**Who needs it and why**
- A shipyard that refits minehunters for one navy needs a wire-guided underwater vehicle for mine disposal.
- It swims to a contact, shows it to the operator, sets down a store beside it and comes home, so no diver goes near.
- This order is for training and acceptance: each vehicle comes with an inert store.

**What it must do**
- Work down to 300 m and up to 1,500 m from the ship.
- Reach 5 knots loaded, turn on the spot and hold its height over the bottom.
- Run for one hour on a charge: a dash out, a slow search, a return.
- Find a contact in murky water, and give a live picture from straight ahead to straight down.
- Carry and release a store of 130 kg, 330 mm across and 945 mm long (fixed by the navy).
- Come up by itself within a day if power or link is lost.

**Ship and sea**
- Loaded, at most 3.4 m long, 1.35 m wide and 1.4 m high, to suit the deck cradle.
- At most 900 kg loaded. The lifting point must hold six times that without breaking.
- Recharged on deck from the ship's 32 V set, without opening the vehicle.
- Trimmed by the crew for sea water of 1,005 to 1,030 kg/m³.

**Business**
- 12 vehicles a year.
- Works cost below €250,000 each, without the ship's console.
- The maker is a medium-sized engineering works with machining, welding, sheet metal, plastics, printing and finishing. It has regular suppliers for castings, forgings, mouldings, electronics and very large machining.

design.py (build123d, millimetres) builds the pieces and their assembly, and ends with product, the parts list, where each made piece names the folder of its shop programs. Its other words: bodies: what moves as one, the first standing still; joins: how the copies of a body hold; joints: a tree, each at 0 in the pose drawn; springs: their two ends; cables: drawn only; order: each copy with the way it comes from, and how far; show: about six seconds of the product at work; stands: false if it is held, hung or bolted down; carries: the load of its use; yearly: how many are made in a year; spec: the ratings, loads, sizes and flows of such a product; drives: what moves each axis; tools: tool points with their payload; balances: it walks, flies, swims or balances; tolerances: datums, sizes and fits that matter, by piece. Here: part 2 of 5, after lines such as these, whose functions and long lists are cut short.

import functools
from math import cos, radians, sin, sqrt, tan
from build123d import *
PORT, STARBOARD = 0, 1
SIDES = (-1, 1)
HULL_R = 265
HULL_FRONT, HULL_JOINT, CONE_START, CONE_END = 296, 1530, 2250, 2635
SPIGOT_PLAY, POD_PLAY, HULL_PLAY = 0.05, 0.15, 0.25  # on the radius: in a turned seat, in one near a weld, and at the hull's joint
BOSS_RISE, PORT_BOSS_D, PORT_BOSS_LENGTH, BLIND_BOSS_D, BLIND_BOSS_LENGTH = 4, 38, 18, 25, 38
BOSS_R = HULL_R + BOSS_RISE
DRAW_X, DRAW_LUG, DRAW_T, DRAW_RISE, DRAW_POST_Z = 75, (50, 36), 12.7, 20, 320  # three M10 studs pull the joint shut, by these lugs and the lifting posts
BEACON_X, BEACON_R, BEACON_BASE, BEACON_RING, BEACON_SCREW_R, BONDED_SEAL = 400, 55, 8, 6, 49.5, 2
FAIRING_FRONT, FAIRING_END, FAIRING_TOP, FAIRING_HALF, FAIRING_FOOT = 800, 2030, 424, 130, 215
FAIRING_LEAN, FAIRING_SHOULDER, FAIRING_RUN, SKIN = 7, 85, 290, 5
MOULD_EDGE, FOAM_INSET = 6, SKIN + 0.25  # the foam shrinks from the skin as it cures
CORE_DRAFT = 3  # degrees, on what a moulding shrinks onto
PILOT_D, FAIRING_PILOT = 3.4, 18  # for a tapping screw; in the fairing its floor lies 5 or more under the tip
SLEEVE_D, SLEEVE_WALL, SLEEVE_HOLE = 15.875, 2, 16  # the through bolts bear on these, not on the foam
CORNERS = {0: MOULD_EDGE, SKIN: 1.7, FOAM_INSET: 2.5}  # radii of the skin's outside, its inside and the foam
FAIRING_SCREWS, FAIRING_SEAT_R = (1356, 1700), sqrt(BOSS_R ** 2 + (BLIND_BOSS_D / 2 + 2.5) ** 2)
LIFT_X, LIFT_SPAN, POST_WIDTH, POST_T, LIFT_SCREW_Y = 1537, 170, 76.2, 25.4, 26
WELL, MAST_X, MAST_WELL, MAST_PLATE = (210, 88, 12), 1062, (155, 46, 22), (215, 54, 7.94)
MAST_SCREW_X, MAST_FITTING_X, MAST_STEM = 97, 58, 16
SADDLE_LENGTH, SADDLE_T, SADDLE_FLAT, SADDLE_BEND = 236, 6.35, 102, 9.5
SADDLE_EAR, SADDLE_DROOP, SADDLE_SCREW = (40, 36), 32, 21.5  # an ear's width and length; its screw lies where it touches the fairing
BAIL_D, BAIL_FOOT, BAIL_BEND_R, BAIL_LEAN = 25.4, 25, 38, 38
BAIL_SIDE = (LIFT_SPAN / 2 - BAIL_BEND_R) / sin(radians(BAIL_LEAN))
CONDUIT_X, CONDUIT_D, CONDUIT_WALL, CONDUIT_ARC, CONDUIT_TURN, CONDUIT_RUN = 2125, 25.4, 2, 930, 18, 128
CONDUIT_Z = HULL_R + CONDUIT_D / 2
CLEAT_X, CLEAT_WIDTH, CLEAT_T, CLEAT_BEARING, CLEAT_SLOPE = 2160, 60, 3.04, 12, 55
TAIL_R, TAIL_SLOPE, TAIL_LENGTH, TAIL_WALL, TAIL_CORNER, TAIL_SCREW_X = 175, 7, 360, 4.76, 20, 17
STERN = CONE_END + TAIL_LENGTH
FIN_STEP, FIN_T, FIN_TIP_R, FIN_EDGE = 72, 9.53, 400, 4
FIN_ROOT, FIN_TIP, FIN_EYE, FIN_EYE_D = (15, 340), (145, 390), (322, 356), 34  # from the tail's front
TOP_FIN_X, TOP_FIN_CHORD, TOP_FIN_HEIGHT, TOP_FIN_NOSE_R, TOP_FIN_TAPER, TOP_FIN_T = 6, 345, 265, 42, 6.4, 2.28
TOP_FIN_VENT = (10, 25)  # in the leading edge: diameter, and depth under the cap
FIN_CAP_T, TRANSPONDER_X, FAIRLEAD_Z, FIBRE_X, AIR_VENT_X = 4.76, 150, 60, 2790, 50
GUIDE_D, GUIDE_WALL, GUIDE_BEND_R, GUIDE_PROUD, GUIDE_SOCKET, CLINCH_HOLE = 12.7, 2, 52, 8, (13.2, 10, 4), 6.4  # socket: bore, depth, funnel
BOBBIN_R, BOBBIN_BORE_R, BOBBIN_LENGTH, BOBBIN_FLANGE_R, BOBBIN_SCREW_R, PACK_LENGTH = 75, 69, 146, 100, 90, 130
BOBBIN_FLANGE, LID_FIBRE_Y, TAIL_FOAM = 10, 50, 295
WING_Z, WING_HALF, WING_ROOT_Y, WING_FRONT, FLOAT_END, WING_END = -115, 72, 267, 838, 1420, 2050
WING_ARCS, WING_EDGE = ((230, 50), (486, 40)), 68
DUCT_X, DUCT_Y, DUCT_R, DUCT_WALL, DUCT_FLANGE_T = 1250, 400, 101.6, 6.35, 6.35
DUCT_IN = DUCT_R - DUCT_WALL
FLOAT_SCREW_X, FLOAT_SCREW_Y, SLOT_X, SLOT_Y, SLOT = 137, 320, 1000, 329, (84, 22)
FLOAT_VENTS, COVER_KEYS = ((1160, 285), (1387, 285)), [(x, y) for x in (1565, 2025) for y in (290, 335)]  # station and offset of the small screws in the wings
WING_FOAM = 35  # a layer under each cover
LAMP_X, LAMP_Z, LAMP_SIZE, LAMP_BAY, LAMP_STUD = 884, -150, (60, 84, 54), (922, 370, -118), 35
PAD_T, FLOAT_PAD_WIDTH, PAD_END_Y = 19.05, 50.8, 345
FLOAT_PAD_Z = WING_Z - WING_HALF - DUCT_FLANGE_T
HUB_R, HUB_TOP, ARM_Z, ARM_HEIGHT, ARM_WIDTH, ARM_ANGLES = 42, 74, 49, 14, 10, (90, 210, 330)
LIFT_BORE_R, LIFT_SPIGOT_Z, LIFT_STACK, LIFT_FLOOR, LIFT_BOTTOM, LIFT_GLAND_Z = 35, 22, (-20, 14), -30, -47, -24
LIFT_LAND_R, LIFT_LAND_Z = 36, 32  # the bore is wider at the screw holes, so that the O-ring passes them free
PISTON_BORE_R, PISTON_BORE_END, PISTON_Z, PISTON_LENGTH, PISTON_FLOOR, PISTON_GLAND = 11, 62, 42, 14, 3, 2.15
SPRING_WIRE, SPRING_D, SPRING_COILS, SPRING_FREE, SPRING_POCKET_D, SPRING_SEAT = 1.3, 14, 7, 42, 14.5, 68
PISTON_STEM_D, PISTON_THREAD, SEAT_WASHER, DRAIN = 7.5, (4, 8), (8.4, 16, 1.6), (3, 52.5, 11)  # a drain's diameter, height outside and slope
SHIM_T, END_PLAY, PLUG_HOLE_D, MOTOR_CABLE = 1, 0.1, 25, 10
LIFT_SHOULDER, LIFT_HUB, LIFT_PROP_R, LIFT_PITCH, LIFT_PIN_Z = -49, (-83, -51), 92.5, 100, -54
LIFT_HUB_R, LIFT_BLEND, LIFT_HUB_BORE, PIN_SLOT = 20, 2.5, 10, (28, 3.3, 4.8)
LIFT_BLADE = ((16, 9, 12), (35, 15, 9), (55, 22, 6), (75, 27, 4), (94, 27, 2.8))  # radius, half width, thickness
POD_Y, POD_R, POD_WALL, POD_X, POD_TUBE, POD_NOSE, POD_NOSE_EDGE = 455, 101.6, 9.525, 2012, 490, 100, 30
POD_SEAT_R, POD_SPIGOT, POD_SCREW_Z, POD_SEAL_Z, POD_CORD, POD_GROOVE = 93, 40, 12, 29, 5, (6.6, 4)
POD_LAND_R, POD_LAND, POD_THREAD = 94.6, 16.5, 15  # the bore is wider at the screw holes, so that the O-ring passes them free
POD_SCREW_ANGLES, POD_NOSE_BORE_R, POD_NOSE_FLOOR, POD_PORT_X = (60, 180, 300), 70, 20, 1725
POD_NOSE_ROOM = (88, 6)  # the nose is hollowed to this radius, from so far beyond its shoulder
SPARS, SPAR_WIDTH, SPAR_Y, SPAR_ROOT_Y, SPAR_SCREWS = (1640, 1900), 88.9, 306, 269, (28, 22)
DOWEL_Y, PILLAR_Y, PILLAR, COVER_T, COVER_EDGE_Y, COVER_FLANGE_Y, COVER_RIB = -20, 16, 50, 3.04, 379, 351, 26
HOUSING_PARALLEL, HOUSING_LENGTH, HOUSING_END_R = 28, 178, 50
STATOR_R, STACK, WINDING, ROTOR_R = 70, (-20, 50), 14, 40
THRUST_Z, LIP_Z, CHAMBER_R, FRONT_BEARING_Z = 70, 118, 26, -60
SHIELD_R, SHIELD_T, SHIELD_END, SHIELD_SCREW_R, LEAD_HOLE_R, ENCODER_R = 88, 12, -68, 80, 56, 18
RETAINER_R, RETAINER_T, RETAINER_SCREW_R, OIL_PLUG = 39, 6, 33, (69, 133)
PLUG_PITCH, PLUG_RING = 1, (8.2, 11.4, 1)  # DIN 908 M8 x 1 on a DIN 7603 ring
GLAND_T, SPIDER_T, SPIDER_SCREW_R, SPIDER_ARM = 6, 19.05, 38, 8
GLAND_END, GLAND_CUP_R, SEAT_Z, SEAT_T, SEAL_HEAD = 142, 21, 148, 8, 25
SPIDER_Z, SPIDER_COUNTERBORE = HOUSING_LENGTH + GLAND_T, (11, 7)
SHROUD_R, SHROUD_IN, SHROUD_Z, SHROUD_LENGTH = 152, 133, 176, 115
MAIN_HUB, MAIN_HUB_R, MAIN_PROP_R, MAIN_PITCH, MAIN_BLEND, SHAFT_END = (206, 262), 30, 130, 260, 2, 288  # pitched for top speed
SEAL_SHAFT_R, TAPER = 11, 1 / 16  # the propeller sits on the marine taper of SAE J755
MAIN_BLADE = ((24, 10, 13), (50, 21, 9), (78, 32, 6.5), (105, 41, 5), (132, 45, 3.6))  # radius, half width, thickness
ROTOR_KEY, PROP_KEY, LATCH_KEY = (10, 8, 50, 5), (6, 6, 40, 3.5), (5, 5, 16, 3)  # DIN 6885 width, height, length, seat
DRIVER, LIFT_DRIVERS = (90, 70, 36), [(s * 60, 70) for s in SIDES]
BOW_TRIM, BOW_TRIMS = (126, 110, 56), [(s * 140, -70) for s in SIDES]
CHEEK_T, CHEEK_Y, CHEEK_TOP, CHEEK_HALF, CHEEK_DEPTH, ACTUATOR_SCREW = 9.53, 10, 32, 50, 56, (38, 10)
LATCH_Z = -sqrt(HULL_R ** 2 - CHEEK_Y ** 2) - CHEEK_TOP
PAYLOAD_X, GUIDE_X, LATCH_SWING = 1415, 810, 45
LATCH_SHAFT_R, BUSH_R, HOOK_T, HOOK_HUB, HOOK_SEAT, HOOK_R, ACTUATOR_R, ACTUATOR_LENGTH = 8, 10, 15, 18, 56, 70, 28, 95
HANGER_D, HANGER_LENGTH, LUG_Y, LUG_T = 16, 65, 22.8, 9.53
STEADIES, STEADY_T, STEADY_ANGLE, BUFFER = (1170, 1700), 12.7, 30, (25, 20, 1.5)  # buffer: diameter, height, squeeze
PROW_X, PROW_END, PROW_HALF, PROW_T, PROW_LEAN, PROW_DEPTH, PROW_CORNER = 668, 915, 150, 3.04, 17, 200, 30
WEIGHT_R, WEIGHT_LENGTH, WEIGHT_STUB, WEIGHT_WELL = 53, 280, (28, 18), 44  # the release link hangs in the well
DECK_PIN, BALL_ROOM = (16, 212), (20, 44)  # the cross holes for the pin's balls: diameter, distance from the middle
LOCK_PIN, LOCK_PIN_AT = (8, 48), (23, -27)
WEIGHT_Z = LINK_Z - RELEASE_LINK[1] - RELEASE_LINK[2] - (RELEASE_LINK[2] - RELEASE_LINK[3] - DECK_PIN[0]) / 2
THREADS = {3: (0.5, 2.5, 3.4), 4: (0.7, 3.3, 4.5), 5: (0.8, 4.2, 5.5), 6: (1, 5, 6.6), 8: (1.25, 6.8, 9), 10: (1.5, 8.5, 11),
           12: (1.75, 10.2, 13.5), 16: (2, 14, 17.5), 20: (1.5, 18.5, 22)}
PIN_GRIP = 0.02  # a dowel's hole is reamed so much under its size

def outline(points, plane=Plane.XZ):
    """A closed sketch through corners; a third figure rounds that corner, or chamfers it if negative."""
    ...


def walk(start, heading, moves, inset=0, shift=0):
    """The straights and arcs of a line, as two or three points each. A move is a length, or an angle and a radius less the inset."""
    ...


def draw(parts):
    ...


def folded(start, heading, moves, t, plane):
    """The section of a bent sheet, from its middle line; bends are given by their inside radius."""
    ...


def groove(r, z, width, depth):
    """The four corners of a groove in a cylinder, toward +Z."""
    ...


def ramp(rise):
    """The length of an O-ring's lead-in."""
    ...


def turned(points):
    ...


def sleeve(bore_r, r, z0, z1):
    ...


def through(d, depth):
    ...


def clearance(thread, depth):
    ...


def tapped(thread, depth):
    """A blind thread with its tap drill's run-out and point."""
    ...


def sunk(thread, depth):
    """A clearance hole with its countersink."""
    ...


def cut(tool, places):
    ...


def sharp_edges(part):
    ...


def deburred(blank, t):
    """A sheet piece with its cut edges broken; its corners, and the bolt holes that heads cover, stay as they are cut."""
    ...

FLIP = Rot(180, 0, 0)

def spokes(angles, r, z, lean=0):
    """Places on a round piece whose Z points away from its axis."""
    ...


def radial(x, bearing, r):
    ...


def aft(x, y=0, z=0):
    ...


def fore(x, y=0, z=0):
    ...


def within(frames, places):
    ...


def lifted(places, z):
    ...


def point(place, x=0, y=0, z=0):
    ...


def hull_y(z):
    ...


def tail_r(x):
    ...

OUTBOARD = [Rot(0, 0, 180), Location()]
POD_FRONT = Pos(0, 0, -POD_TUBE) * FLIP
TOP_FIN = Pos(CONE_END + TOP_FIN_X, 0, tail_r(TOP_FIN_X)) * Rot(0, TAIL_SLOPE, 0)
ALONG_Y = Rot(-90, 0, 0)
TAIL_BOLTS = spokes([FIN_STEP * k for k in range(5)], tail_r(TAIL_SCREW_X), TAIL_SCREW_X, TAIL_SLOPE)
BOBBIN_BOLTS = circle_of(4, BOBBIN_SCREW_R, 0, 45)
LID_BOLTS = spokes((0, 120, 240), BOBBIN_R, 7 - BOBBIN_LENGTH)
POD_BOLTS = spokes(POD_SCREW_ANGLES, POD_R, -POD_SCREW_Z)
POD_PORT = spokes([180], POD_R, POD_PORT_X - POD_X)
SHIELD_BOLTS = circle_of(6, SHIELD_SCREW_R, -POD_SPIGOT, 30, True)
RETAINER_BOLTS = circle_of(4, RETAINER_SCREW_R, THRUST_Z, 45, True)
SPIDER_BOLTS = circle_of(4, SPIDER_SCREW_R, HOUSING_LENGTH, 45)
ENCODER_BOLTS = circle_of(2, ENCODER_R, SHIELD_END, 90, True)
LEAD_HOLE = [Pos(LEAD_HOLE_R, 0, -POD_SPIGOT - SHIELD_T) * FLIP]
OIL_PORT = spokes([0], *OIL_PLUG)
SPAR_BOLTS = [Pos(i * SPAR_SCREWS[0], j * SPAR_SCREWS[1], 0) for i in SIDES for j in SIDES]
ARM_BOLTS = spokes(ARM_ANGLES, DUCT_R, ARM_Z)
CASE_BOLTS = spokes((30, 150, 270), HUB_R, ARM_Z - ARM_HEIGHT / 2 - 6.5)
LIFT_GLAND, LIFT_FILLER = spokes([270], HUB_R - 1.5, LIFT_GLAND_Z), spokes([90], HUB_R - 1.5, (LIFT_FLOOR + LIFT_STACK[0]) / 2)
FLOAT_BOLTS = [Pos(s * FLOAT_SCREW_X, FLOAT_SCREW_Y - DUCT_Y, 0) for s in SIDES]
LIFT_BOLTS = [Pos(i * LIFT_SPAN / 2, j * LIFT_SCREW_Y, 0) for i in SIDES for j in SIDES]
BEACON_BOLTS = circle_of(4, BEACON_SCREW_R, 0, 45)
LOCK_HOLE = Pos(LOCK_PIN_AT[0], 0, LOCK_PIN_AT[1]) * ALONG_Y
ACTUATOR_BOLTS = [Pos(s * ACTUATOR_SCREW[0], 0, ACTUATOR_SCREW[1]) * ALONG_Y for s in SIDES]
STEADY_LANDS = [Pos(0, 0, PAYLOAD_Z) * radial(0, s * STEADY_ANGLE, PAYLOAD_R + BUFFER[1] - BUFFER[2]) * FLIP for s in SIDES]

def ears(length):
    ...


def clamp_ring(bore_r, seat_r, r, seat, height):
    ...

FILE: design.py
def make_beacon_ring():
    with BuildPart() as part:
        revolve(clamp_ring(41, 44.5, BEACON_R, 3, BEACON_RING), Axis.Z)
        cut(sunk(3, BEACON_RING + 1), lifted(BEACON_BOLTS, BEACON_RING))
    return part.part


# ---------------------------------------------------------------- dorsal fairing and lifting point
def well_cores(inset, top):
    """The wells for the lifting posts and the mast's cables, which widen toward the hull."""
    flare = inset + (FAIRING_TOP - FAIRING_FOOT) * tan(radians(CORE_DRAFT))
    with BuildPart() as part:
        with BuildSketch(Plane.XY.offset(FAIRING_FOOT)):
            for x, (length, width, corner) in ((0, WELL), (MAST_X - LIFT_X, MAST_WELL)):
                with Locations((x, 0)):
                    RectangleRounded(length + 2 * flare, width + 2 * flare, corner + flare)
        extrude(amount=top - FAIRING_FOOT, taper=CORE_DRAFT)
    return part.part


@functools.cache
def fairing_form(inset):
    """The fairing, or the room inside it, about the station of the lifting point."""
    lean = radians(FAIRING_LEAN)
    foot, top = FAIRING_HALF - inset / cos(lean), FAIRING_TOP - inset
    half = outline([(0, FAIRING_FOOT), (foot, FAIRING_FOOT), (foot - (top - FAIRING_FOOT) * tan(lean), top, FAIRING_SHOULDER - inset), (0, top)], Plane.YZ)
    with BuildPart() as end:
        revolve(half, Axis.Z, 180)
    front, back = FAIRING_FRONT + FAIRING_HALF - LIFT_X, FAIRING_END - FAIRING_RUN - LIFT_X
    with BuildPart() as run:
        add(end.part, rotation=(0, 0, 180))
        scale(by=((FAIRING_RUN - inset) / foot, 1, 1), about=(0, 0, 0))
    with BuildPart() as part:
        extrude(Pos(front, 0, 0) * half, back - front, dir=(1, 0, 0))
        mirror(about=Plane.XZ)
        add(Pos(front, 0, 0) * end.part)
        add(Pos(back, 0, 0) * run.part)
        Cylinder(FAIRING_SEAT_R + inset, 2 * FAIRING_END, rotation=(0, 90, 0), mode=Mode.SUBTRACT)
        add(well_cores(inset, FAIRING_TOP + 1), mode=Mode.SUBTRACT)
        fillet(sharp_edges(part.part), CORNERS[inset])
    return part.part


FAIRING_BOLTS = [Pos(x - LIFT_X, 0, FAIRING_TOP) for x in FAIRING_SCREWS]
MAST_BOLTS = [Pos(s * MAST_SCREW_X, 0, 0) for s in SIDES]
MAST_SEATS = [Pos(s * MAST_FITTING_X, 0, MAST_PLATE[2]) for s in SIDES]
MAST_PILOTS = within([Pos(MAST_X - LIFT_X, 0, FAIRING_TOP)], MAST_BOLTS)
EAR_ROOT = walk((SADDLE_FLAT / 2, 0), 0, [(-SADDLE_DROOP, SADDLE_BEND)])[-1][-1]
EAR_BOLTS = [turn * Pos(s * (SADDLE_LENGTH - SADDLE_EAR[0]) / 2, EAR_ROOT.X, EAR_ROOT.Y) * Rot(-SADDLE_DROOP, 0, 0) * Pos(0, SADDLE_SCREW, 0) for turn in OUTBOARD for s in SIDES]
EAR_PILOTS = within([Pos(0, 0, FAIRING_TOP)], EAR_BOLTS)


def fairing_holes():
    cut(through(SLEEVE_HOLE, FAIRING_TOP - HULL_R), FAIRING_BOLTS)
    cut(through(PILOT_D, FAIRING_PILOT), MAST_PILOTS + EAR_PILOTS)


def make_dorsal_fairing():
    with BuildPart() as part:
        add(fairing_form(0))
        add(fairing_form(SKIN), mode=Mode.SUBTRACT)
        fairing_holes()
    return part.part


def fairing_foam():
    with BuildPart() as part:
        add(fairing_form(FOAM_INSET))
        fairing_holes()
    return part.part


def bolt_sleeve(length):
    return sleeve(SLEEVE_D / 2 - SLEEVE_WALL, SLEEVE_D / 2, -length, 0)


def make_fairing_sleeve():
    return bolt_sleeve(FAIRING_TOP - BOSS_R)


def make_float_sleeve():
    return bolt_sleeve(2 * WING_HALF)


def make_trim_sleeve():
    return bolt_sleeve(BOW_TRIM[2])


POST_TAPS, POST_HOLE = [Pos(0, s * LIFT_SCREW_Y, 0) for s in SIDES], aft(POST_T / 2, 0, DRAW_POST_Z - FAIRING_TOP)


def make_lifting_post():
    half = POST_WIDTH / 2
    with BuildPart() as part:
        with BuildSketch(Plane.YZ):
            with BuildLine():
                foot = ThreePointArc((-half, hull_y(half) - FAIRING_TOP), (0, HULL_R - FAIRING_TOP), (half, hull_y(half) - FAIRING_TOP))
                Polyline(foot @ 1, (half, 0), (-half, 0), foot @ 0)
            make_face()
        extrude(amount=POST_T / 2, both=True)
        cut(tapped(12, 27), POST_TAPS)
        cut(clearance(10, POST_T + 1), [POST_HOLE])
    return part.part


def make_lifting_saddle():
    bend, (width, wing) = (-SADDLE_DROOP, SADDLE_BEND), SADDLE_EAR
    tip = walk((-SADDLE_FLAT / 2, SADDLE_T / 2), 180, [(SADDLE_DROOP, SADDLE_BEND), wing], SADDLE_T / 2)[-1][-1]
    with BuildPart() as part:
        extrude(folded(tip, SADDLE_DROOP, [wing, bend, SADDLE_FLAT, bend, wing], SADDLE_T, Plane.YZ), SADDLE_LENGTH / 2, both=True)
        with BuildSketch(), Locations([(0, s * (SADDLE_FLAT - 3)) for s in SIDES]):
            RectangleRounded(SADDLE_LENGTH - 2 * width, SADDLE_FLAT, 2)
        extrude(amount=wing, both=True, mode=Mode.SUBTRACT)
        cut(clearance(4, SADDLE_T + 1), lifted(EAR_BOLTS, SADDLE_T))
        cut(clearance(12, SADDLE_T + 1), lifted(LIFT_BOLTS, SADDLE_T))
    return part.part


BAIL_MOVES = [BAIL_FOOT, (-BAIL_LEAN, BAIL_BEND_R), BAIL_SIDE, (2 * BAIL_LEAN - 180, BAIL_BEND_R), BAIL_SIDE, (-BAIL_LEAN, BAIL_BEND_R), BAIL_FOOT]


def make_lifting_bail():
    with BuildPart() as part:
        with BuildLine(Plane.XZ):
            draw(walk((-LIFT_SPAN / 2, 0), 90, BAIL_MOVES))
        with BuildSketch(Plane((-LIFT_SPAN / 2, 0, 0))):
            Circle(BAIL_D / 2)
        sweep()
    return part.part


def make_mast_plate():
    with BuildPart() as part:
        with BuildSketch():
            SlotOverall(*MAST_PLATE[:2])
        extrude(amount=MAST_PLATE[2])
        cut(clearance(4, MAST_PLATE[2] + 1), lifted(MAST_BOLTS, MAST_PLATE[2]))
        cut(clearance(12, MAST_PLATE[2] + 1), MAST_SEATS)
    return part.part


# ---------------------------------------------------------------- spine and tail
CONDUIT_MOVES = [CONE_START - CONDUIT_X, (-CONDUIT_TURN, CONDUIT_ARC), CONDUIT_RUN]
CONDUIT_END = walk((CONDUIT_X, CONDUIT_Z), 0, CONDUIT_MOVES)[-1][-1]
CONDUIT_MOUTH = Pos(CONDUIT_END.X, 0, CONDUIT_END.Y) * Rot(0, CONDUIT_TURN - 90, 0)


def bent_tube(heading, moves, d, wall):
    with BuildPart() as part:
        with BuildLine(Plane.XZ):
            draw(walk((0, 0), heading, moves))
        with BuildSketch(Plane.YZ):
            Circle(d / 2)
            Circle(d / 2 - wall, mode=Mode.SUBTRACT)
        sweep()
    return part.part


def make_spine_conduit():
    return bent_tube(0, CONDUIT_MOVES, CONDUIT_D, CONDUIT_WALL)


def make_conduit_cleat():
    t, crown, top = CLEAT_T, 12, CONDUIT_Z + CONDUIT_D / 2 + CLEAT_T / 2
    down, up = (-CLEAT_SLOPE, 4), (CLEAT_SLOPE - CLEAT_BEARING, 4)
    rise = walk((crown, top), 0, [down, up], t / 2)[-1][-1].dot(Vector(0, 1).rotate(Axis.Z, -CLEAT_BEARING)) - BOSS_R - t / 2
    half = [down, rise / sin(radians(up[0])), up, 48, (60, 4), 24]
    tip = walk((crown, top), 0, half, t / 2)[-1][-1]
    with BuildPart() as part:
        extrude(folded((-tip.X, tip.Y), CLEAT_BEARING - 60, [*half[::-1], 2 * crown, *half], t, Plane.YZ), CLEAT_WIDTH / 2, both=True)
        cut(clearance(10, t + 1), [radial(0, s * CLEAT_BEARING, BOSS_R + t) for s in SIDES])
    return part.part


def tail_form(inset, start):
    wall, end = inset / cos(radians(TAIL_SLOPE)), TAIL_LENGTH - inset
    return turned([(0, start), (tail_r(start) - wall, start), (tail_r(end) - wall, end, TAIL_CORNER - inset), (0, end)])


FIBRE_HOLE, = spokes([180], tail_r(FIBRE_X - CONE_END), FIBRE_X - CONE_END, TAIL_SLOPE)
TAIL_VENTS = spokes([0, 180], tail_r(AIR_VENT_X), AIR_VENT_X, TAIL_SLOPE)


def tail_skin():
    rim = TAIL_R - TAIL_WALL / cos(radians(TAIL_SLOPE))
    with BuildPart() as part:
        add(tail_form(0, 0))
        add(tail_form(TAIL_WALL, -1), mode=Mode.SUBTRACT)
        revolve(outline([(rim, 0), (rim + 10, 0), (rim + 10, 10 * tan(radians(TAIL_SLOPE)))]), Axis.Z, mode=Mode.SUBTRACT)
        cut(through(2 * BOBBIN_R + 2, TAIL_WALL + 1), [Pos(0, 0, TAIL_LENGTH)])
    return part.part


def make_tail_tube():
    with BuildPart() as part:
        add(tail_skin())
        cut(through(CLINCH_HOLE, TAIL_WALL + 1), lifted(BOBBIN_BOLTS, TAIL_LENGTH))
        cut(sunk(6, TAIL_WALL + 1), TAIL_BOLTS)
        cut(through(20, TAIL_WALL + 2), TAIL_VENTS)  # flood hole and air vent
        cut(through(GUIDE_D + 0.3, TAIL_WALL + 2), [FIBRE_HOLE])
    return part.part


def tail_foam():
    """Poured with the tail on its stern, round a mandrel that parts at the fibre's guide; it carries the weight of the hull's cone."""
    with BuildPart() as part:
        add(tail_form(TAIL_WALL + 0.1, TAIL_LENGTH - TAIL_FOAM))
        cut(through(2 * BOBBIN_R + 2, TAIL_FOAM + 1), [Pos(0, 0, TAIL_LENGTH)])
        cut(through(12, TAIL_WALL + 8), lifted(BOBBIN_BOLTS, TAIL_LENGTH))
        cut(through(GUIDE_D + 0.3, TAIL_R - BOBBIN_R), [FIBRE_HOLE])
    return part.part


LID_FRONT = -6
GUIDE_START, GUIDE_RISE = STERN - BOBBIN_LENGTH + LID_FRONT + GUIDE_SOCKET[1] - 1, tail_r(FIBRE_X - CONE_END) / cos(radians(TAIL_SLOPE))
GUIDE_REACH = GUIDE_BEND_R * tan(radians(90 + TAIL_SLOPE) / 2)
GUIDE_MOVES = [GUIDE_START - FIBRE_X + GUIDE_RISE * sin(radians(TAIL_SLOPE)) - GUIDE_REACH, (-90 - TAIL_SLOPE, GUIDE_BEND_R), GUIDE_RISE - GUIDE_REACH + GUIDE_PROUD]


def make_fibre_guide():
    """Welded into the tail, it holds the PTFE liner's mouth where the funnel in the bobbin's lid finds it."""
    return bent_tube(180, GUIDE_MOVES, GUIDE_D, GUIDE_WALL)


def make_plate_fin():
    root = [(x, tail_r(x) + 0.1) for x in FIN_ROOT]
    with BuildPart() as part:
        extrude(outline([*root, (FIN_TIP[1], FIN_TIP_R, 10), (FIN_TIP[0], FIN_TIP_R, 20)]), FIN_T / 2, both=True)
        rims = [e for e in part.edges().filter_by(Plane.XZ) if e.center().Z > TAIL_R]
        fillet(rims, FIN_EDGE)
        cut(through(FIN_EYE_D, FIN_T + 1), [Pos(FIN_EYE[0], FIN_T / 2, FIN_EYE[1]) * ALONG_Y])
    return part.part


TOP_FIN_SIDE = (TOP_FIN_CHORD - TOP_FIN_NOSE_R * (1 + sin(radians(TOP_FIN_TAPER)))) / cos(radians(TOP_FIN_TAPER))
TOP_FIN_EDGE_Y = TOP_FIN_NOSE_R * cos(radians(TOP_FIN_TAPER)) - TOP_FIN_SIDE * sin(radians(TOP_FIN_TAPER))


def top_fin_line(inset):
    """Start, heading and moves of the upright fin's section, that far inside its skin."""
    start = Vector(TOP_FIN_CHORD, TOP_FIN_EDGE_Y) - Vector(0, inset).rotate(Axis.Z, -TOP_FIN_TAPER)
    return start, 180 - TOP_FIN_TAPER, [TOP_FIN_SIDE, (180 + 2 * TOP_FIN_TAPER, TOP_FIN_NOSE_R - inset), TOP_FIN_SIDE]


def make_upright_fin():
    to_fin = TOP_FIN.inverse()
    with BuildPart() as part:
        with BuildLine(Plane.XY.offset(-10), mode=Mode.PRIVATE) as line:
            draw(walk(*top_fin_line(TOP_FIN_T)))
        skin = Shell.extrude(line.wire(), (0, 0, TOP_FIN_HEIGHT + 10))
        skin -= to_fin * aft(CONE_END) * turned([(0, -20), (tail_r(-20) + 0.03, -20), (tail_r(400) + 0.03, 400), (0, 400)])
        skin -= to_fin * CONDUIT_MOUTH * Pos(0, 0, 40) * through(CONDUIT_D + 2.2, 60)
        skin -= fore(-1, 0, TOP_FIN_HEIGHT - TOP_FIN_VENT[1]) * through(TOP_FIN_VENT[0], 10)
        thicken(skin.faces(), -TOP_FIN_T)
    return part.part


def make_fin_cap():
    parts = walk(*top_fin_line(0))
    with BuildPart() as part:
        with BuildSketch():
            with BuildLine():
                draw([*parts, (parts[-1][-1], parts[0][0])])
            make_face()
            for x, d in ((38, 24), (TRANSPONDER_X, PORT_BOSS_D), (270, 12)):
                with Locations((x, 0)):
                    Circle(d / 2, mode=Mode.SUBTRACT)
        extrude(amount=FIN_CAP_T)
    return part.part


FAIRLEAD_STEM_R = round(TOP_FIN_EDGE_Y - TOP_FIN_T - 0.1, 1)


def make_fairlead():
    with BuildPart() as part:
        revolve(outline([(4, -14), (FAIRLEAD_STEM_R, -14, -0.5), (FAIRLEAD_STEM_R, 0), (13, 0, -1), (20, 30), (20, 55, 3), (13, 55, 3), (4, 38)]), Axis.Z)
    return part.part


def make_bobbin_can():
    with BuildPart() as part:
        revolve(outline([(BOBBIN_BORE_R, -BOBBIN_LENGTH, -0.5), (BOBBIN_R, -BOBBIN_LENGTH, -1), (BOBBIN_R, 0), (BOBBIN_FLANGE_R, 0), (BOBBIN_FLANGE_R, BOBBIN_FLANGE, -2),
                         (0, BOBBIN_FLANGE), (0, -2), (BOBBIN_BORE_R, -2)]), Axis.Z)
        cut(clearance(5, BOBBIN_FLANGE + 1), lifted(BOBBIN_BOLTS, BOBBIN_FLANGE))
        cut(sunk(4, BOBBIN_R - BOBBIN_BORE_R + 1), LID_BOLTS)
    return part.part


LID_R = BOBBIN_BORE_R - 0.15
LID_TAPS = within([Pos(0, 0, BOBBIN_LENGTH)], lifted(LID_BOLTS, LID_R - BOBBIN_R))


def make_bobbin_lid():
    r, front, back, (socket, depth, funnel) = LID_R, LID_FRONT, BOBBIN_LENGTH - 2 - PACK_LENGTH, GUIDE_SOCKET
    with BuildPart() as part:
        revolve(outline([(4, front + depth), (socket / 2, front + depth), (socket / 2, front, -funnel), (BOBBIN_R, front, -1), (BOBBIN_R, 0), (r, 0), (r, back, -1), (4, back, 8)]), Axis.Z)
        cut(tapped(4, 11), LID_TAPS)
        cut(through(5, back - front + 1), [Pos(0, LID_FIBRE_Y, back)])
    return part.part


# ---------------------------------------------------------------- wings and vertical thrusters
@functools.cache
def float_form(inset):
    """The starboard float, or the room inside it, about its duct."""
    root, back, half, reach = WING_ROOT_Y - DUCT_Y + inset, FLOAT_END - DUCT_X - inset, WING_HALF - inset, WING_HALF + 1
    edge = walk((WING_FRONT - DUCT_X, WING_ROOT_Y - DUCT_Y), 90, [(-angle, r) for r, angle in WING_ARCS], shift=-inset)
    with BuildPart() as part:
        with BuildSketch():
            with BuildLine():
                draw(edge)
                Polyline(edge[-1][-1], (back, edge[-1][-1].Y), (back, edge[0][0].Y), edge[0][0])
            make_face()
        extrude(amount=half, both=True)
        fillet([e for e in part.edges().filter_by(Plane.XY) if e.center().Y > root + 1 and e.center().X < back - 1], WING_EDGE - inset)
        split(bisect_by=Plane.XZ.offset(-root), keep=Keep.BOTTOM)
        for face in (Plane.XY.offset(-reach), Plane((0, 0, reach), (1, 0, 0), (0, 0, -1))):
            with BuildSketch(face):
                Circle(DUCT_R + 0.9 + inset + reach * tan(radians(CORE_DRAFT)))
                with Locations((SLOT_X - DUCT_X, (SLOT_Y - DUCT_Y) * face.y_dir.Y)):
                    SlotOverall(SLOT[0] + 2 * inset, SLOT[1] + 2 * inset)
            extrude(amount=reach, taper=CORE_DRAFT, mode=Mode.SUBTRACT)
        fillet(sharp_edges(part.part), CORNERS[inset])
        with BuildPart(mode=Mode.SUBTRACT) as bay:
            flare = inset + 150 * tan(radians(CORE_DRAFT))
            with BuildSketch(Plane.XY.offset(LAMP_BAY[2] - WING_Z + inset - 150)), Locations((LAMP_BAY[0] - DUCT_X + flare, LAMP_BAY[1] - DUCT_Y + flare)):
                Rectangle(160, 160, align=Align.MAX)
            extrude(amount=150, taper=CORE_DRAFT)
            fillet(bay.edges(), 7 + inset)
        fillet(sharp_edges(part.part), CORNERS[inset])
    return part.part


FLOAT_CABLE = Pos(0, WING_ROOT_Y - DUCT_Y, LIFT_GLAND_Z) * Rot(90, 0, 0)


def float_vents(side):
    """The air leaves by these holes as the foam rises; screws close them."""
    return [Pos(x - DUCT_X, SIDES[side] * (y - DUCT_Y), WING_HALF) for x, y in FLOAT_VENTS]


def float_piece(hollow, side):
    with BuildPart() as part:
        add(float_form(0 if hollow else FOAM_INSET))
        if hollow:
            add(float_form(SKIN), mode=Mode.SUBTRACT)
        cut(through(SLEEVE_HOLE, 2 * WING_HALF + 1), lifted(FLOAT_BOLTS, WING_HALF))
        cut(through(PLUG_HOLE_D, 36), [FLOAT_CABLE])
        cut(through(PILOT_D, 21), float_vents(STARBOARD))
        if side == PORT:
            mirror(about=Plane.XZ, mode=Mode.REPLACE)
    return part.part


def make_port_float():
    return float_piece(True, PORT)


def make_starboard_float():
    return float_piece(True, STARBOARD)


def pad_root(y, z):
    """The upper and lower edge of the mitre that lies against the hull, from the pad's origin."""
    middle = z - PAD_T / 2
    return [hull_y(middle) - y + s * PAD_T / 2 * middle / hull_y(middle) for s in SIDES]


def pad_outline(y, z):
    upper, lower = pad_root(y, z)
    return outline([(lower, -PAD_T), (PAD_END_Y - y, -PAD_T), (PAD_END_Y - y, 0), (upper, 0)], Plane.YZ)


def hull_pad(hole):
    with BuildPart() as part:
        extrude(pad_outline(FLOAT_SCREW_Y, FLOAT_PAD_Z), FLOAT_PAD_WIDTH / 2, both=True)
        cut(through(hole, PAD_T + 1), [Location()])
    return part.part


def make_float_pad():
    return hull_pad(10)


def make_lamp_pad():
    """The searchlight turns freely in it until it is aimed, and a nut under it then clamps the lamp."""
    return hull_pad(THREADS[10][2])


def make_spar_pad():
    with BuildPart() as part:
        extrude(pad_outline(SPAR_Y, WING_Z), SPAR_WIDTH / 2, both=True)
        cut(through(12, PAD_T + 1), SPAR_BOLTS)
        cut(through(10 - PIN_GRIP, PAD_T + 1), [Pos(0, DOWEL_Y, 0)])
        cut(through(6, PAD_T + 1), [Pos(0, PILLAR_Y, 0)])
    return part.part


SPAR_TIP = [POD_Y - sqrt(POD_R ** 2 - z ** 2) - SPAR_Y - 0.5 for z in (0, PAD_T)]


def make_spar():
    with BuildPart() as part:
        root = SPAR_ROOT_Y - SPAR_Y
        extrude(outline([(root, 0), (SPAR_TIP[0], 0), (SPAR_TIP[1], PAD_T), (root, PAD_T)], Plane.YZ), SPAR_WIDTH / 2, both=True)
        cut(clearance(12, PAD_T + 1), lifted(SPAR_BOLTS, PAD_T))
        cut(through(10.5, PAD_T + 1), [Pos(0, DOWEL_Y, PAD_T)])
        cut(through(6, PAD_T + 1), [Pos(0, PILLAR_Y, PAD_T)])
    return part.part


def cover_keys(side):
    return [Pos(x - WING_END, SIDES[side] * (y - SPAR_Y), PAD_T + PILLAR + COVER_T) for x, y in COVER_KEYS]

def wing_cover(side):
    """The starboard upper cover, which is also the port lower one, or its mirror image."""
    t, bend, under = COVER_T, 4, PAD_T + PILLAR
    back = -t - bend - 3
    front, inner = FLOAT_END + 2 - WING_END, SPAR_ROOT_Y - SPAR_Y - back
    with BuildPart() as part:
        extrude(outline([(front, inner), (back, inner), (back, COVER_EDGE_Y - SPAR_Y, 3), (front, COVER_EDGE_Y - SPAR_Y, 3)], Plane.XY.offset(under)), t, dir=(0, 0, 1))
        flange = folded((back, under + t / 2), 0, [3, (-90, bend), under - bend - 0.5], t, Plane.XZ.offset(-inner))
        extrude(flange, COVER_FLANGE_Y - SPAR_Y - inner, dir=(0, 1, 0))
        rib = folded((inner, under + t / 2), 180, [3, (90, bend), COVER_RIB - t - bend], t, Plane.YZ.offset(front))
        extrude(rib, back - front, dir=(1, 0, 0))
        cut(clearance(6, t + 1), [Pos(x - WING_END, PILLAR_Y, under + t) for x in SPARS])
        cut(clearance(4, t + 1), cover_keys(STARBOARD))
        if side == PORT:
            mirror(about=Plane.XZ, mode=Mode.REPLACE)
    return part.part


def make_left_wing_cover():
    return deburred(wing_cover(PORT), COVER_T)


def make_right_wing_cover():
    return deburred(wing_cover(STARBOARD), COVER_T)


def wing_foam(side):
    """Poured in a form on its cover, where four screws key it; it clears the pod, the spars' screws and the motor's cable."""
    top, inner = PAD_T + PILLAR, SPAR_ROOT_Y - SPAR_Y + 8
    pod = lambda z: (POD_Y - sqrt(POD_R ** 2 - z ** 2) - SPAR_Y - 3, z)
    front, back = FLOAT_END + 5 - WING_END, -10
    with BuildPart() as part:
        section = [(inner, top), (inner, top - WING_FOAM + 12), (inner + 18, top - WING_FOAM), pod(top - WING_FOAM), pod(top)]
        extrude(outline(section, Plane.YZ.offset(front)), back - front, dir=(1, 0, 0))
        cut(through(18, WING_FOAM + 1), [Pos(x - WING_END, PILLAR_Y, top) for x in SPARS])
        cut(through(PILOT_D, 21), cover_keys(STARBOARD))
        if side == PORT:
            mirror(about=Plane.XZ, mode=Mode.REPLACE)
    return part.part


DUCT_CABLE = spokes([270], DUCT_R, LIFT_GLAND_Z)


def make_duct():
    with BuildPart() as part:
        add(sleeve(DUCT_IN, DUCT_R, -WING_HALF - DUCT_FLANGE_T, WING_HALF))
        cut(sunk(4, DUCT_WALL + 1), ARM_BOLTS)
        cut(through(PLUG_HOLE_D, DUCT_WALL + 2), DUCT_CABLE)
    return part.part


def make_duct_flange():
    with BuildPart() as part:
        with BuildSketch() as plate:
            Circle(DUCT_R + 16)
            for bolt in FLOAT_BOLTS:
                reach = bolt.position
                SlotCenterPoint(reach * 0.75, reach, 44)
            fillet([v for v in plate.vertices() if abs(Vector(v).length - DUCT_R - 16) < 0.01], 20)
            Circle(DUCT_R + 0.15, mode=Mode.SUBTRACT)
            with Locations(*FLOAT_BOLTS):
                Circle(THREADS[10][2] / 2, mode=Mode.SUBTRACT)
        extrude(amount=-DUCT_FLANGE_T)
    return part.part


ARM_LOW, ARM_HIGH = ARM_Z - ARM_HEIGHT / 2, ARM_Z + ARM_HEIGHT / 2
ARM_TAPS, CASE_TAPS = lifted(ARM_BOLTS, -DUCT_WALL - 0.25), lifted(CASE_BOLTS, LIFT_LAND_R - SPIGOT_PLAY - HUB_R)
LIFT_SEAL = (LIFT_SPIGOT_Z + 4.5, 3.4, 1.95)  # the O-ring's groove: place, width, depth
CAP_SHOULDER = LIFT_SPIGOT_Z + 8 + SHIM_T + END_PLAY  # the shim is picked to leave this play, and takes the upward thrust
SEAT_POCKET, BREATHER_D = (SEAT_WASHER[1] + 0.5, SPRING_SEAT + SEAT_WASHER[2]), THREADS[PISTON_THREAD[0]][2]  # a nylon washer keeps the spring off the aluminium
CAP_DRAINS = spokes((30, 150), HUB_R, DRAIN[1], -DRAIN[2])  # they leave the bore just over the O-ring's highest place


def thruster_cap_blank():
    r, land, step, tip, seat = LIFT_BORE_R - SPIGOT_PLAY, LIFT_LAND_R - SPIGOT_PLAY, LIFT_LAND_Z + 0.3, DUCT_IN - 0.25, 14
    pocket = SEAT_POCKET[0] / 2
    with BuildPart() as part:
        revolve(outline([(seat, LIFT_SPIGOT_Z, -0.5), (r, LIFT_SPIGOT_Z, -1), *groove(r, *LIFT_SEAL), (r, step), (land, step, -0.3), (land, ARM_LOW),
                         (tip, ARM_LOW), (tip, ARM_HIGH), (0, ARM_HIGH), (0, CAP_SHOULDER), (seat, CAP_SHOULDER)]), Axis.Z)
        with BuildSketch(Plane.XZ):
            with BuildLine():
                TangentArc((0, HUB_TOP), (HUB_R - 1, ARM_HIGH), tangent=(1, 0))
                Polyline((HUB_R - 1, ARM_HIGH), (0, ARM_HIGH), (0, HUB_TOP))
            make_face()
        revolve(axis=Axis.Z)
        revolve(outline([(0, LIFT_SPIGOT_Z), (PISTON_BORE_R + 0.5, LIFT_SPIGOT_Z), (PISTON_BORE_R + 0.5, CAP_SHOULDER), (PISTON_BORE_R, CAP_SHOULDER + 1.5),
                         (PISTON_BORE_R, PISTON_BORE_END), (pocket, PISTON_BORE_END), (pocket, SEAT_POCKET[1]), (BREATHER_D / 2, SEAT_POCKET[1]),
                         (BREATHER_D / 2, HUB_TOP), (0, HUB_TOP)]), Axis.Z, mode=Mode.SUBTRACT)  # the piston's bore, the spring's pocket and the breather
    return part.part


def make_compensator_piston():
    """The sea presses on it through the cap's breather, and its spring holds the oil 0.4 to 1.1 bar over the sea.

    To charge it, an M4 screw through the breather draws it up by its stem until that lies 18 under the crown. The case is then filled under vacuum
    and plugged, and the screw comes out; a depth gauge on the stem shows what is left of the 4 mL in reserve.
    """
    r, pocket = PISTON_BORE_R - 2 * SPIGOT_PLAY, SPRING_POCKET_D / 2
    with BuildPart() as part:
        revolve(outline([(0, 0), (r, 0), *groove(r, PISTON_LENGTH / 2, LIFT_SEAL[1], PISTON_GLAND - 2 * SPIGOT_PLAY), (r, PISTON_LENGTH, -0.5), (pocket, PISTON_LENGTH),
                         (pocket, PISTON_FLOOR), (PISTON_STEM_D / 2, PISTON_FLOOR), (PISTON_STEM_D / 2, PISTON_LENGTH), (0, PISTON_LENGTH)]), Axis.Z)
        cut(tapped(*PISTON_THREAD), [Pos(0, 0, PISTON_LENGTH)])
    return part.part


SPRING_FITTED = SPRING_SEAT - PISTON_Z - PISTON_FLOOR


def make_compensator_spring():
    return sleeve(SPRING_D / 2 - SPRING_WIRE, SPRING_D / 2, 0, SPRING_FITTED)


def star(r, reach, width, angles, z):
    """A hub with straight arms."""
    with BuildSketch(Plane.XY.offset(z)) as sketch:
        Circle(r)
        for angle in angles:
            Rectangle(reach + 5, width, rotation=angle, align=(Align.MIN, Align.CENTER))
        fillet([v for v in sketch.vertices() if abs(Vector(v).length - r) < 0.01 and abs(v.Y) > 0.01], 8)
        Circle(reach, mode=Mode.INTERSECT)
    return sketch.sketch


def make_thruster_cap():
    with BuildPart() as part:
        extrude(star(HUB_R, DUCT_IN, ARM_WIDTH, ARM_ANGLES, 0), HUB_TOP + 1)
        add(thruster_cap_blank(), mode=Mode.INTERSECT)
        cut(tapped(4, 11), ARM_TAPS)
        cut(tapped(3, 7), CASE_TAPS)
        cut(through(DRAIN[0], HUB_R - PISTON_BORE_R + 2), CAP_DRAINS)
    return part.part


def make_thruster_case():
    seat, seal = LIFT_FLOOR - 8, LIFT_FLOOR - 15
    with BuildPart() as part:
        revolve(outline([(7, LIFT_BOTTOM), (24, LIFT_BOTTOM), (HUB_R, LIFT_FLOOR - 5), (HUB_R, ARM_LOW), (LIFT_LAND_R, ARM_LOW, -0.5), (LIFT_LAND_R, LIFT_LAND_Z),
                         (LIFT_BORE_R, LIFT_LAND_Z - ramp(LIFT_LAND_R - LIFT_BORE_R)), (LIFT_BORE_R, LIFT_STACK[0]), (33, LIFT_STACK[0]),
                         (33, LIFT_FLOOR), (14, LIFT_FLOOR, -0.5), (14, seat), (11, seat, -0.5), (11, seal), (7, seal)]), Axis.Z)
        cut(sunk(3, HUB_R - LIFT_BORE_R + 1), CASE_BOLTS)
        cut(sleeve(0, 9, 0, 3), LIFT_GLAND + LIFT_FILLER)
        cut(through(12, 12), LIFT_GLAND)
        cut(through(8, 12), LIFT_FILLER)
    return part.part


def make_thruster_shaft():
    """Its shoulder bears on a steel washer, which spreads the load on the hub; a cross pin drives the propeller."""
    top, end, seat = LIFT_SPIGOT_Z + 8, LIFT_HUB[0] - 13, 6.005  # 12 k5
    with BuildPart() as part:
        revolve(outline([(0, end), (4, end, -0.8), *groove(4, LIFT_HUB[0], 2, 0.8)[:3], (4.98, LIFT_HUB[0] + 1, -0.4), (4.98, LIFT_SHOULDER), (seat, LIFT_SHOULDER, -0.2),
                         (seat, LIFT_FLOOR), (8, LIFT_FLOOR, -0.4), (8, LIFT_SPIGOT_Z, -0.4), (seat, LIFT_SPIGOT_Z), (seat, top, -0.5), (0, top)]), Axis.Z)
        cut(through(3 - PIN_GRIP, 12), spokes([0], 5, LIFT_PIN_Z))
    return part.part


def blade_slope(r, pitch, hand):
    return hand * pitch / (2 * 3.1416 * r)


def propeller(rows, pitch, tip_r, hub_r, hub, hand, blend=0):
    """Four blades of even pitch on a hub; hand is 1 for a right-hand screw."""
    with BuildPart() as blade:
        for r, half, thick in rows:
            rise, land = half * blade_slope(r, pitch, hand), 0.9
            with BuildSketch(Plane.YZ.offset(r)):
                with BuildLine():
                    faces = [ThreePointArc((-half, s * land - rise), (0, s * thick / 2), (half, s * land + rise)) for s in SIDES]
                    Line(faces[0] @ 0, faces[1] @ 0)
                    Line(faces[0] @ 1, faces[1] @ 1)
                make_face()
        loft()
        Cylinder(tip_r, 200, mode=Mode.INTERSECT)
    with BuildPart() as part:
        Cylinder(hub_r, hub[1] - hub[0])
        with PolarLocations(0, 4):
            add(blade.part)
        if blend:
            fillet([e for e in sharp_edges(part.part) if abs(e.center().Z) < (hub[1] - hub[0]) / 2 - 1 and abs(Vector(tuple(e @ 0.5)[:2]).length - hub_r) < 0.01], blend)
    return part.part


def lift_propeller(hand):
    length = LIFT_HUB[1] - LIFT_HUB[0]
    with BuildPart() as part:
        add(propeller(LIFT_BLADE, LIFT_PITCH, LIFT_PROP_R, LIFT_HUB_R, LIFT_HUB, hand, LIFT_BLEND))
        Cylinder(LIFT_HUB_BORE / 2, length, mode=Mode.SUBTRACT)
        with BuildSketch(Plane.XY.offset(length / 2)):
            SlotOverall(*PIN_SLOT[:2])
        extrude(amount=-PIN_SLOT[2], mode=Mode.SUBTRACT)
    return part.part


def make_left_vertical_propeller():
    return lift_propeller(-1)


def make_right_vertical_propeller():
    return lift_propeller(1)


# ---------------------------------------------------------------- pods and main thrusters
def make_pod_tube():
    seat = POD_SPIGOT + 2
    end = [(POD_R, 0), (POD_LAND_R, 0, -0.5), (POD_LAND_R, -POD_LAND), (POD_SEAT_R, -POD_LAND - ramp(POD_LAND_R - POD_SEAT_R)), (POD_SEAT_R, -seat), (POD_R - POD_WALL, -seat)]
    with BuildPart() as part:
        revolve(outline(end + [(r, -POD_TUBE - z, *edge) for r, z, *edge in reversed(end)]), Axis.Z)
        cut(sunk(6, POD_WALL + 1), within([Location(), POD_FRONT], POD_BOLTS))
        cut(through(PORT_BOSS_D, POD_WALL + 4), POD_PORT)
    return part.part


def pod_spigot():
    r, land, step = POD_SEAT_R - POD_PLAY, POD_LAND_R - POD_PLAY, 0.2 - POD_LAND
    return [(r, -POD_SPIGOT, -1), *groove(r, -POD_SEAL_Z, POD_GROOVE[0], POD_GROOVE[1] - POD_PLAY), (r, step), (land, step, -0.5), (land, 0), (POD_R, 0)]


SPIGOT_TAPS = lifted(POD_BOLTS, POD_LAND_R - POD_PLAY - POD_R)
POD_DRIVER = Pos(0, 0, POD_NOSE - POD_NOSE_FLOOR) * FLIP


def make_pod_nose():
    floor, (room, start) = POD_NOSE - POD_NOSE_FLOOR, POD_NOSE_ROOM
    with BuildPart() as part:
        revolve(outline([(POD_NOSE_BORE_R, -POD_SPIGOT), *pod_spigot(), (POD_R, POD_NOSE, POD_NOSE_EDGE), (0, POD_NOSE), (0, floor), (room, floor), (room, start),
                         (POD_NOSE_BORE_R, start)]), Axis.Z)
        cut(tapped(6, POD_THREAD), SPIGOT_TAPS)
        cut(tapped(4, 9), within([POD_DRIVER], ears(DRIVER[0])))
    return part.part


def make_motor_housing():
    seat, nut, chamber = THRUST_Z + 30, THRUST_Z + 39, LIP_Z + 7
    with BuildPart() as part:
        revolve(outline([(STATOR_R, -POD_SPIGOT, -1), *pod_spigot(), (POD_R, HOUSING_LENGTH), (CHAMBER_R, HOUSING_LENGTH, -1), (CHAMBER_R, chamber), (17.5, chamber, -0.5),
                         (17.5, LIP_Z), (13, LIP_Z), (13, nut), (22.5, nut), (22.5, seat), (26, seat), (26, THRUST_Z, -0.5), (STATOR_R - 4, THRUST_Z),
                         (STATOR_R - 4, STACK[1]), (STATOR_R, STACK[1])]), Axis.Z)
        with BuildSketch(Plane.XZ):
            with BuildLine():
                run = TangentArc((POD_R, HOUSING_PARALLEL), (HOUSING_END_R, HOUSING_LENGTH), tangent=(0, 1))
                Polyline(run @ 1, (POD_R + 5, HOUSING_LENGTH), (POD_R + 5, HOUSING_PARALLEL), run @ 0)
            make_face()
        revolve(axis=Axis.Z, mode=Mode.SUBTRACT)
        cut(tapped(6, POD_THREAD), SPIGOT_TAPS)
        cut(tapped(6, 15), SHIELD_BOLTS + SPIDER_BOLTS)
        cut(tapped(4, 9), RETAINER_BOLTS)
        cut(sleeve(0, 7.5, 0, 20), OIL_PORT)  # oil filler
        cut(through(8, 12), OIL_PORT)
        cut(through(8 - PLUG_PITCH, OIL_PLUG[0] - 20), OIL_PORT)
    return part.part


def make_end_shield():
    r, back, front = STATOR_R - 0.03, 4 - POD_SPIGOT, -POD_SPIGOT - SHIELD_T
    with BuildPart() as part:
        revolve(outline([(8, SHIELD_END), (35, SHIELD_END, -1), (35, front), (SHIELD_R, front, -1), (SHIELD_R, -POD_SPIGOT), (r, -POD_SPIGOT), (r, back, -1),
                         (26, back, -0.5), (26, FRONT_BEARING_Z - 1), (8, FRONT_BEARING_Z - 1)]), Axis.Z)
        cut(clearance(6, SHIELD_T + 1), lifted(SHIELD_BOLTS, SHIELD_T))
        cut(through(3, FRONT_BEARING_Z - SHIELD_END), ENCODER_BOLTS)
        cut(through(20, SHIELD_T + 5), LEAD_HOLE)
    return part.part


def make_bearing_retainer():
    with BuildPart() as part:
        revolve(outline([(22, THRUST_Z - RETAINER_T), (RETAINER_R, THRUST_Z - RETAINER_T, -0.5), (RETAINER_R, THRUST_Z), (22, THRUST_Z)]), Axis.Z)
        cut(clearance(4, RETAINER_T + 1), lifted(RETAINER_BOLTS, RETAINER_T))
    return part.part


GLAND_SEAL = (HOUSING_LENGTH - 4, 3.4, 1.95)  # the O-ring's groove: place, width, depth
SEAL_BACK = SEAT_Z + SEAT_T + SEAL_HEAD
CIRCLIP = (SEAL_BACK + 0.65, 1.3, 0.5)  # DIN 471 groove for 22: place, width, depth


def make_seal_gland():
    """A cup that is open to the sea, which so presses the seat onto its shoulder and stands round the outside of the seal's head."""
    r, top = CHAMBER_R - SPIGOT_PLAY, SEAT_Z + SEAT_T
    with BuildPart() as part:
        revolve(outline([(12.5, GLAND_END), (r, GLAND_END, -1), *groove(r, *GLAND_SEAL), (r, HOUSING_LENGTH), (HOUSING_END_R, HOUSING_LENGTH), (HOUSING_END_R, SPIDER_Z),
                         (GLAND_CUP_R, SPIDER_Z, -0.5), (GLAND_CUP_R, top), (18.5, top, -0.5), (18.5, SEAT_Z), (12.5, SEAT_Z)]), Axis.Z)
        cut(clearance(6, GLAND_T + 1), lifted(SPIDER_BOLTS, GLAND_T))
    return part.part


def key_shape(size, height):
    """A round-ended key along X, standing on Z = 0."""
    with BuildPart() as part:
        with BuildSketch():
            SlotOverall(size[2], size[0])
        extrude(amount=height)
    return part.part


ROTOR_KEY_AT = spokes([0], 16 - ROTOR_KEY[3], sum(STACK) / 2)
PROP_KEY_AT = spokes([0], 10 - PROP_KEY[3], sum(MAIN_HUB) / 2)
LOCK_NUT_Z = THRUST_Z + 30


def taper_r(z):
    return SEAL_SHAFT_R - (z - MAIN_HUB[0]) * TAPER / 2


def make_main_shaft():
    nose, shoulder, seals, tight = SHIELD_END + 1.5, FRONT_BEARING_Z + 15, LOCK_NUT_Z + 8, 12.505  # 25 k5
    with BuildPart() as part:
        revolve(outline([(0, nose + 3), (3, nose + 3), (3, nose), (6, nose), (6, FRONT_BEARING_Z), (tight, FRONT_BEARING_Z, -0.8), (tight, shoulder), (16, shoulder, -0.8),
                         (16, STACK[1]), (19, STACK[1]), (19, STACK[1] + 10), (16, STACK[1] + 10), (16, THRUST_Z), (12.5, THRUST_Z), *groove(12.5, LOCK_NUT_Z - 0.5, 3, 1.1),
                         (12.5, seals, -1), (SEAL_SHAFT_R, seals), *groove(SEAL_SHAFT_R, *CIRCLIP), (SEAL_SHAFT_R, MAIN_HUB[0]), (taper_r(MAIN_HUB[1] - 5), MAIN_HUB[1] - 5, -0.5),
                         *groove(8, MAIN_HUB[1] - 3, 4, 1.5)[1:], (8, SHAFT_END, -1.2), (0, SHAFT_END)]), Axis.Z)
        cut(key_shape(ROTOR_KEY, ROTOR_KEY[1]), ROTOR_KEY_AT)
        cut(key_shape(PROP_KEY, PROP_KEY[1]), PROP_KEY_AT)
    return part.part


def make_shroud_spider():
    with BuildPart() as part:
        extrude(star(HOUSING_END_R, SHROUD_IN - 0.1, SPIDER_ARM, (0, 90, 180, 270), SPIDER_Z), SPIDER_T)
        cut(through(2 * GLAND_CUP_R, SPIDER_T + 1), [Pos(0, 0, SPIDER_Z + SPIDER_T)])
        cut(clearance(6, SPIDER_T + 1), lifted(SPIDER_BOLTS, GLAND_T + SPIDER_T))
        cut(through(*SPIDER_COUNTERBORE), lifted(SPIDER_BOLTS, GLAND_T + SPIDER_T))
    return part.part


def make_shroud():
    with BuildPart() as part:
        revolve(outline([(SHROUD_IN, 0, 7), (SHROUD_R, 0, 10), (SHROUD_R, 45), (SHROUD_IN + 8, SHROUD_LENGTH, 3), (SHROUD_IN, SHROUD_LENGTH, 3)]), Axis.Z)
    return part.part


KEYWAY_TO = 10 + PROP_KEY[1] - PROP_KEY[3] + 0.3


def main_propeller(hand):
    length = MAIN_HUB[1] - MAIN_HUB[0]
    with BuildPart() as part:
        add(propeller(MAIN_BLADE, MAIN_PITCH, MAIN_PROP_R, MAIN_HUB_R, MAIN_HUB, hand, MAIN_BLEND))
        Cone(taper_r(MAIN_HUB[0]), taper_r(MAIN_HUB[1]), length, mode=Mode.SUBTRACT)
        Box(KEYWAY_TO, PROP_KEY[0], length, align=(Align.MIN, Align.CENTER, Align.CENTER), mode=Mode.SUBTRACT)
    return part.part


def make_left_main_propeller():
    return main_propeller(-1)


def make_right_main_propeller():
    return main_propeller(1)


# ---------------------------------------------------------------- latches, guide rope and dummy payload
def make_latch_cheek():
    notch, roof = HANGER_D / 2 + 0.5, HANGER_D + 1 - HOOK_SEAT
    half = [(CHEEK_HALF, CHEEK_TOP), (CHEEK_HALF, -5, 8), (22, -CHEEK_DEPTH, 3), (notch, -CHEEK_DEPTH, 3), (notch, roof, 7)]
    with BuildPart() as part:
        extrude(outline(half + [(-x, *rest) for x, *rest in reversed(half)]), CHEEK_T / 2, both=True)
        cut(through(2 * BUSH_R, CHEEK_T + 1), [ALONG_Y * Pos(0, 0, CHEEK_T / 2)])
        cut(through(5, CHEEK_T + 1), lifted(ACTUATOR_BOLTS, CHEEK_T / 2))
        cut(through(LOCK_PIN[0] + 0.2, CHEEK_T + 1), lifted([LOCK_HOLE], CHEEK_T / 2))
    return part.part


def make_latch_bush():
    """Its flange lies between the cheek and the hook, so that it can't work out."""
    r, bore, flange = BUSH_R + 0.04, LATCH_SHAFT_R + 0.1, CHEEK_Y - HOOK_T / 2 - 0.3
    with BuildPart() as part:
        revolve(outline([(bore, -CHEEK_T, -0.4), (r, -CHEEK_T, -0.5), (r, 0), (BUSH_R + 3, 0), (BUSH_R + 3, flange), (bore, flange)]), Axis.Z)
    return part.part


LATCH_FACE = CHEEK_Y + CHEEK_T
LATCH_KEY_AT = spokes([0], LATCH_SHAFT_R - LATCH_KEY[3], LATCH_FACE + 14)


def make_latch_shaft():
    r = LATCH_SHAFT_R - 0.02
    with BuildPart() as part:
        revolve(outline([(0, -LATCH_FACE - 2), (r, -LATCH_FACE - 2, -0.8), (r, LATCH_FACE + 25, -0.8), (0, LATCH_FACE + 25)]), Axis.Z)
        cut(key_shape(LATCH_KEY, LATCH_KEY[1]), LATCH_KEY_AT)
        cut(through(5, 2 * LATCH_SHAFT_R + 1), spokes([0], LATCH_SHAFT_R, 0))
    return part.part


def make_latch_hook():
    """Its seat is an arc about the pivot, so that the load can't open it."""
    throat, back, tip = HANGER_D / 2 + 5, 34, -13
    low = lambda r, x: (x, -sqrt(r * r - x * x))
    with BuildPart() as part:
        with BuildSketch(Plane.XZ) as plate:
            with BuildLine():
                hub = CenterArc((0, 0), HOOK_HUB, -15, 285)
                Polyline(hub @ 1, (throat, -HOOK_HUB), low(HOOK_SEAT, throat))
                RadiusArc(low(HOOK_SEAT, throat), low(HOOK_SEAT, tip), HOOK_SEAT)
                Line(low(HOOK_SEAT, tip), low(HOOK_R, tip))
                RadiusArc(low(HOOK_R, tip), low(HOOK_R, back), -HOOK_R)
                Polyline(low(HOOK_R, back), (back, -24), hub @ 0)
            make_face()
            for corner, r in (((throat, -HOOK_HUB), 7), (low(HOOK_SEAT, throat), 7), (low(HOOK_R, back), 10), ((back, -24), 15), (hub @ 0, 15), (low(HOOK_R, tip), 5), (low(HOOK_SEAT, tip), 2)):
                fillet(plate.vertices().sort_by_distance(Vector(corner))[0], r)
            Circle(LATCH_SHAFT_R, mode=Mode.SUBTRACT)
        extrude(amount=HOOK_T / 2, both=True)
        cut(through(5 - PIN_GRIP, 2 * HOOK_HUB + 2), [fore(-HOOK_HUB)])
        cut(through(LOCK_PIN[0] + 0.5, HOOK_T + 1), lifted([LOCK_HOLE], HOOK_T / 2))
    return part.part


STEADY_TAPS = within([Pos(0, 0, -LATCH_Z)], STEADY_LANDS)


def make_steady():
    outer, inner = (point(STEADY_TAPS[0], 0, s * 17) for s in SIDES)
    half = [(outer.Y + 20, 80), (outer.Y, outer.Z), (inner.Y, inner.Z), (inner.Y - 25, -10, 20)]
    with BuildPart() as part:
        with BuildSketch(Plane.YZ):
            add(outline(half + [(-y, *rest) for y, *rest in reversed(half)], Plane.XY))
            with Locations((0, -LATCH_Z)):
                Circle(HULL_R + 0.05, mode=Mode.SUBTRACT)
        extrude(amount=STEADY_T / 2, both=True)
        cut(tapped(6, 12), STEADY_TAPS)
    return part.part


PROW_Z = -HULL_R - 1.2


def belly_fairing_blank():
    t, straight = PROW_T, 6
    lean = Plane(Rot(0, -PROW_LEAN, 0))
    at = lambda u, w: (lambda p: (p.X, p.Z))(lean.from_local_coords((u, 0, w)))
    side, top, back = PROW_CORNER + t + straight, -hull_y(PROW_HALF - t) - 0.2 - PROW_Z, PROW_END - PROW_X
    with BuildPart() as part:
        moves = [straight, (90, PROW_CORNER), 2 * (PROW_HALF - t - PROW_CORNER), (90, PROW_CORNER), straight]
        extrude(folded((side, PROW_HALF - t / 2), 180, moves, t, lean), PROW_DEPTH, dir=-lean.z_dir)
        foot, shoulder = at(side, -PROW_DEPTH), at(side, 0)
        heel = (GUIDE_X + 45 - PROW_X, WEIGHT_Z - 12 - PROW_Z, 15)
        plate = outline([foot, heel, (back, foot[1] + (back - foot[0]) * tan(radians(PROW_LEAN)), 15), (back, top), (shoulder[0] + 20, top), shoulder], Plane.XZ.offset(-PROW_HALF))
        extrude(plate, t, dir=(0, -1, 0))
        mirror(about=Plane.XZ)
        across = lambda x, z: Pos(x - PROW_X, PROW_HALF, z - PROW_Z) * ALONG_Y
        with BuildSketch(Plane.XZ):
            with Locations((GUIDE_X - PROW_X, WEIGHT_Z - PROW_Z - 48)):
                SlotCenterToCenter(100, WEIGHT_STUB[0] + 2, rotation=90)  # it steadies the weight's stubs, and bears none of its weight
        extrude(amount=PROW_HALF + 1, both=True, mode=Mode.SUBTRACT)
        cut(through(14, 2 * PROW_HALF + 1), [across(GUIDE_X + s * ACTUATOR_SCREW[0], LATCH_Z + ACTUATOR_SCREW[1]) for s in SIDES])  # for the driver
    return part.part


def make_belly_fairing():
    return deburred(belly_fairing_blank(), PROW_T)


WEIGHT_END, WEIGHT_BORE = WEIGHT_LENGTH / 2 + WEIGHT_STUB[1], DECK_PIN[0] + 0.5
WEIGHT_EYE, WEIGHT_TOP = spokes([0], WEIGHT_R - 1.6, 0), spokes([270], WEIGHT_R, 0)
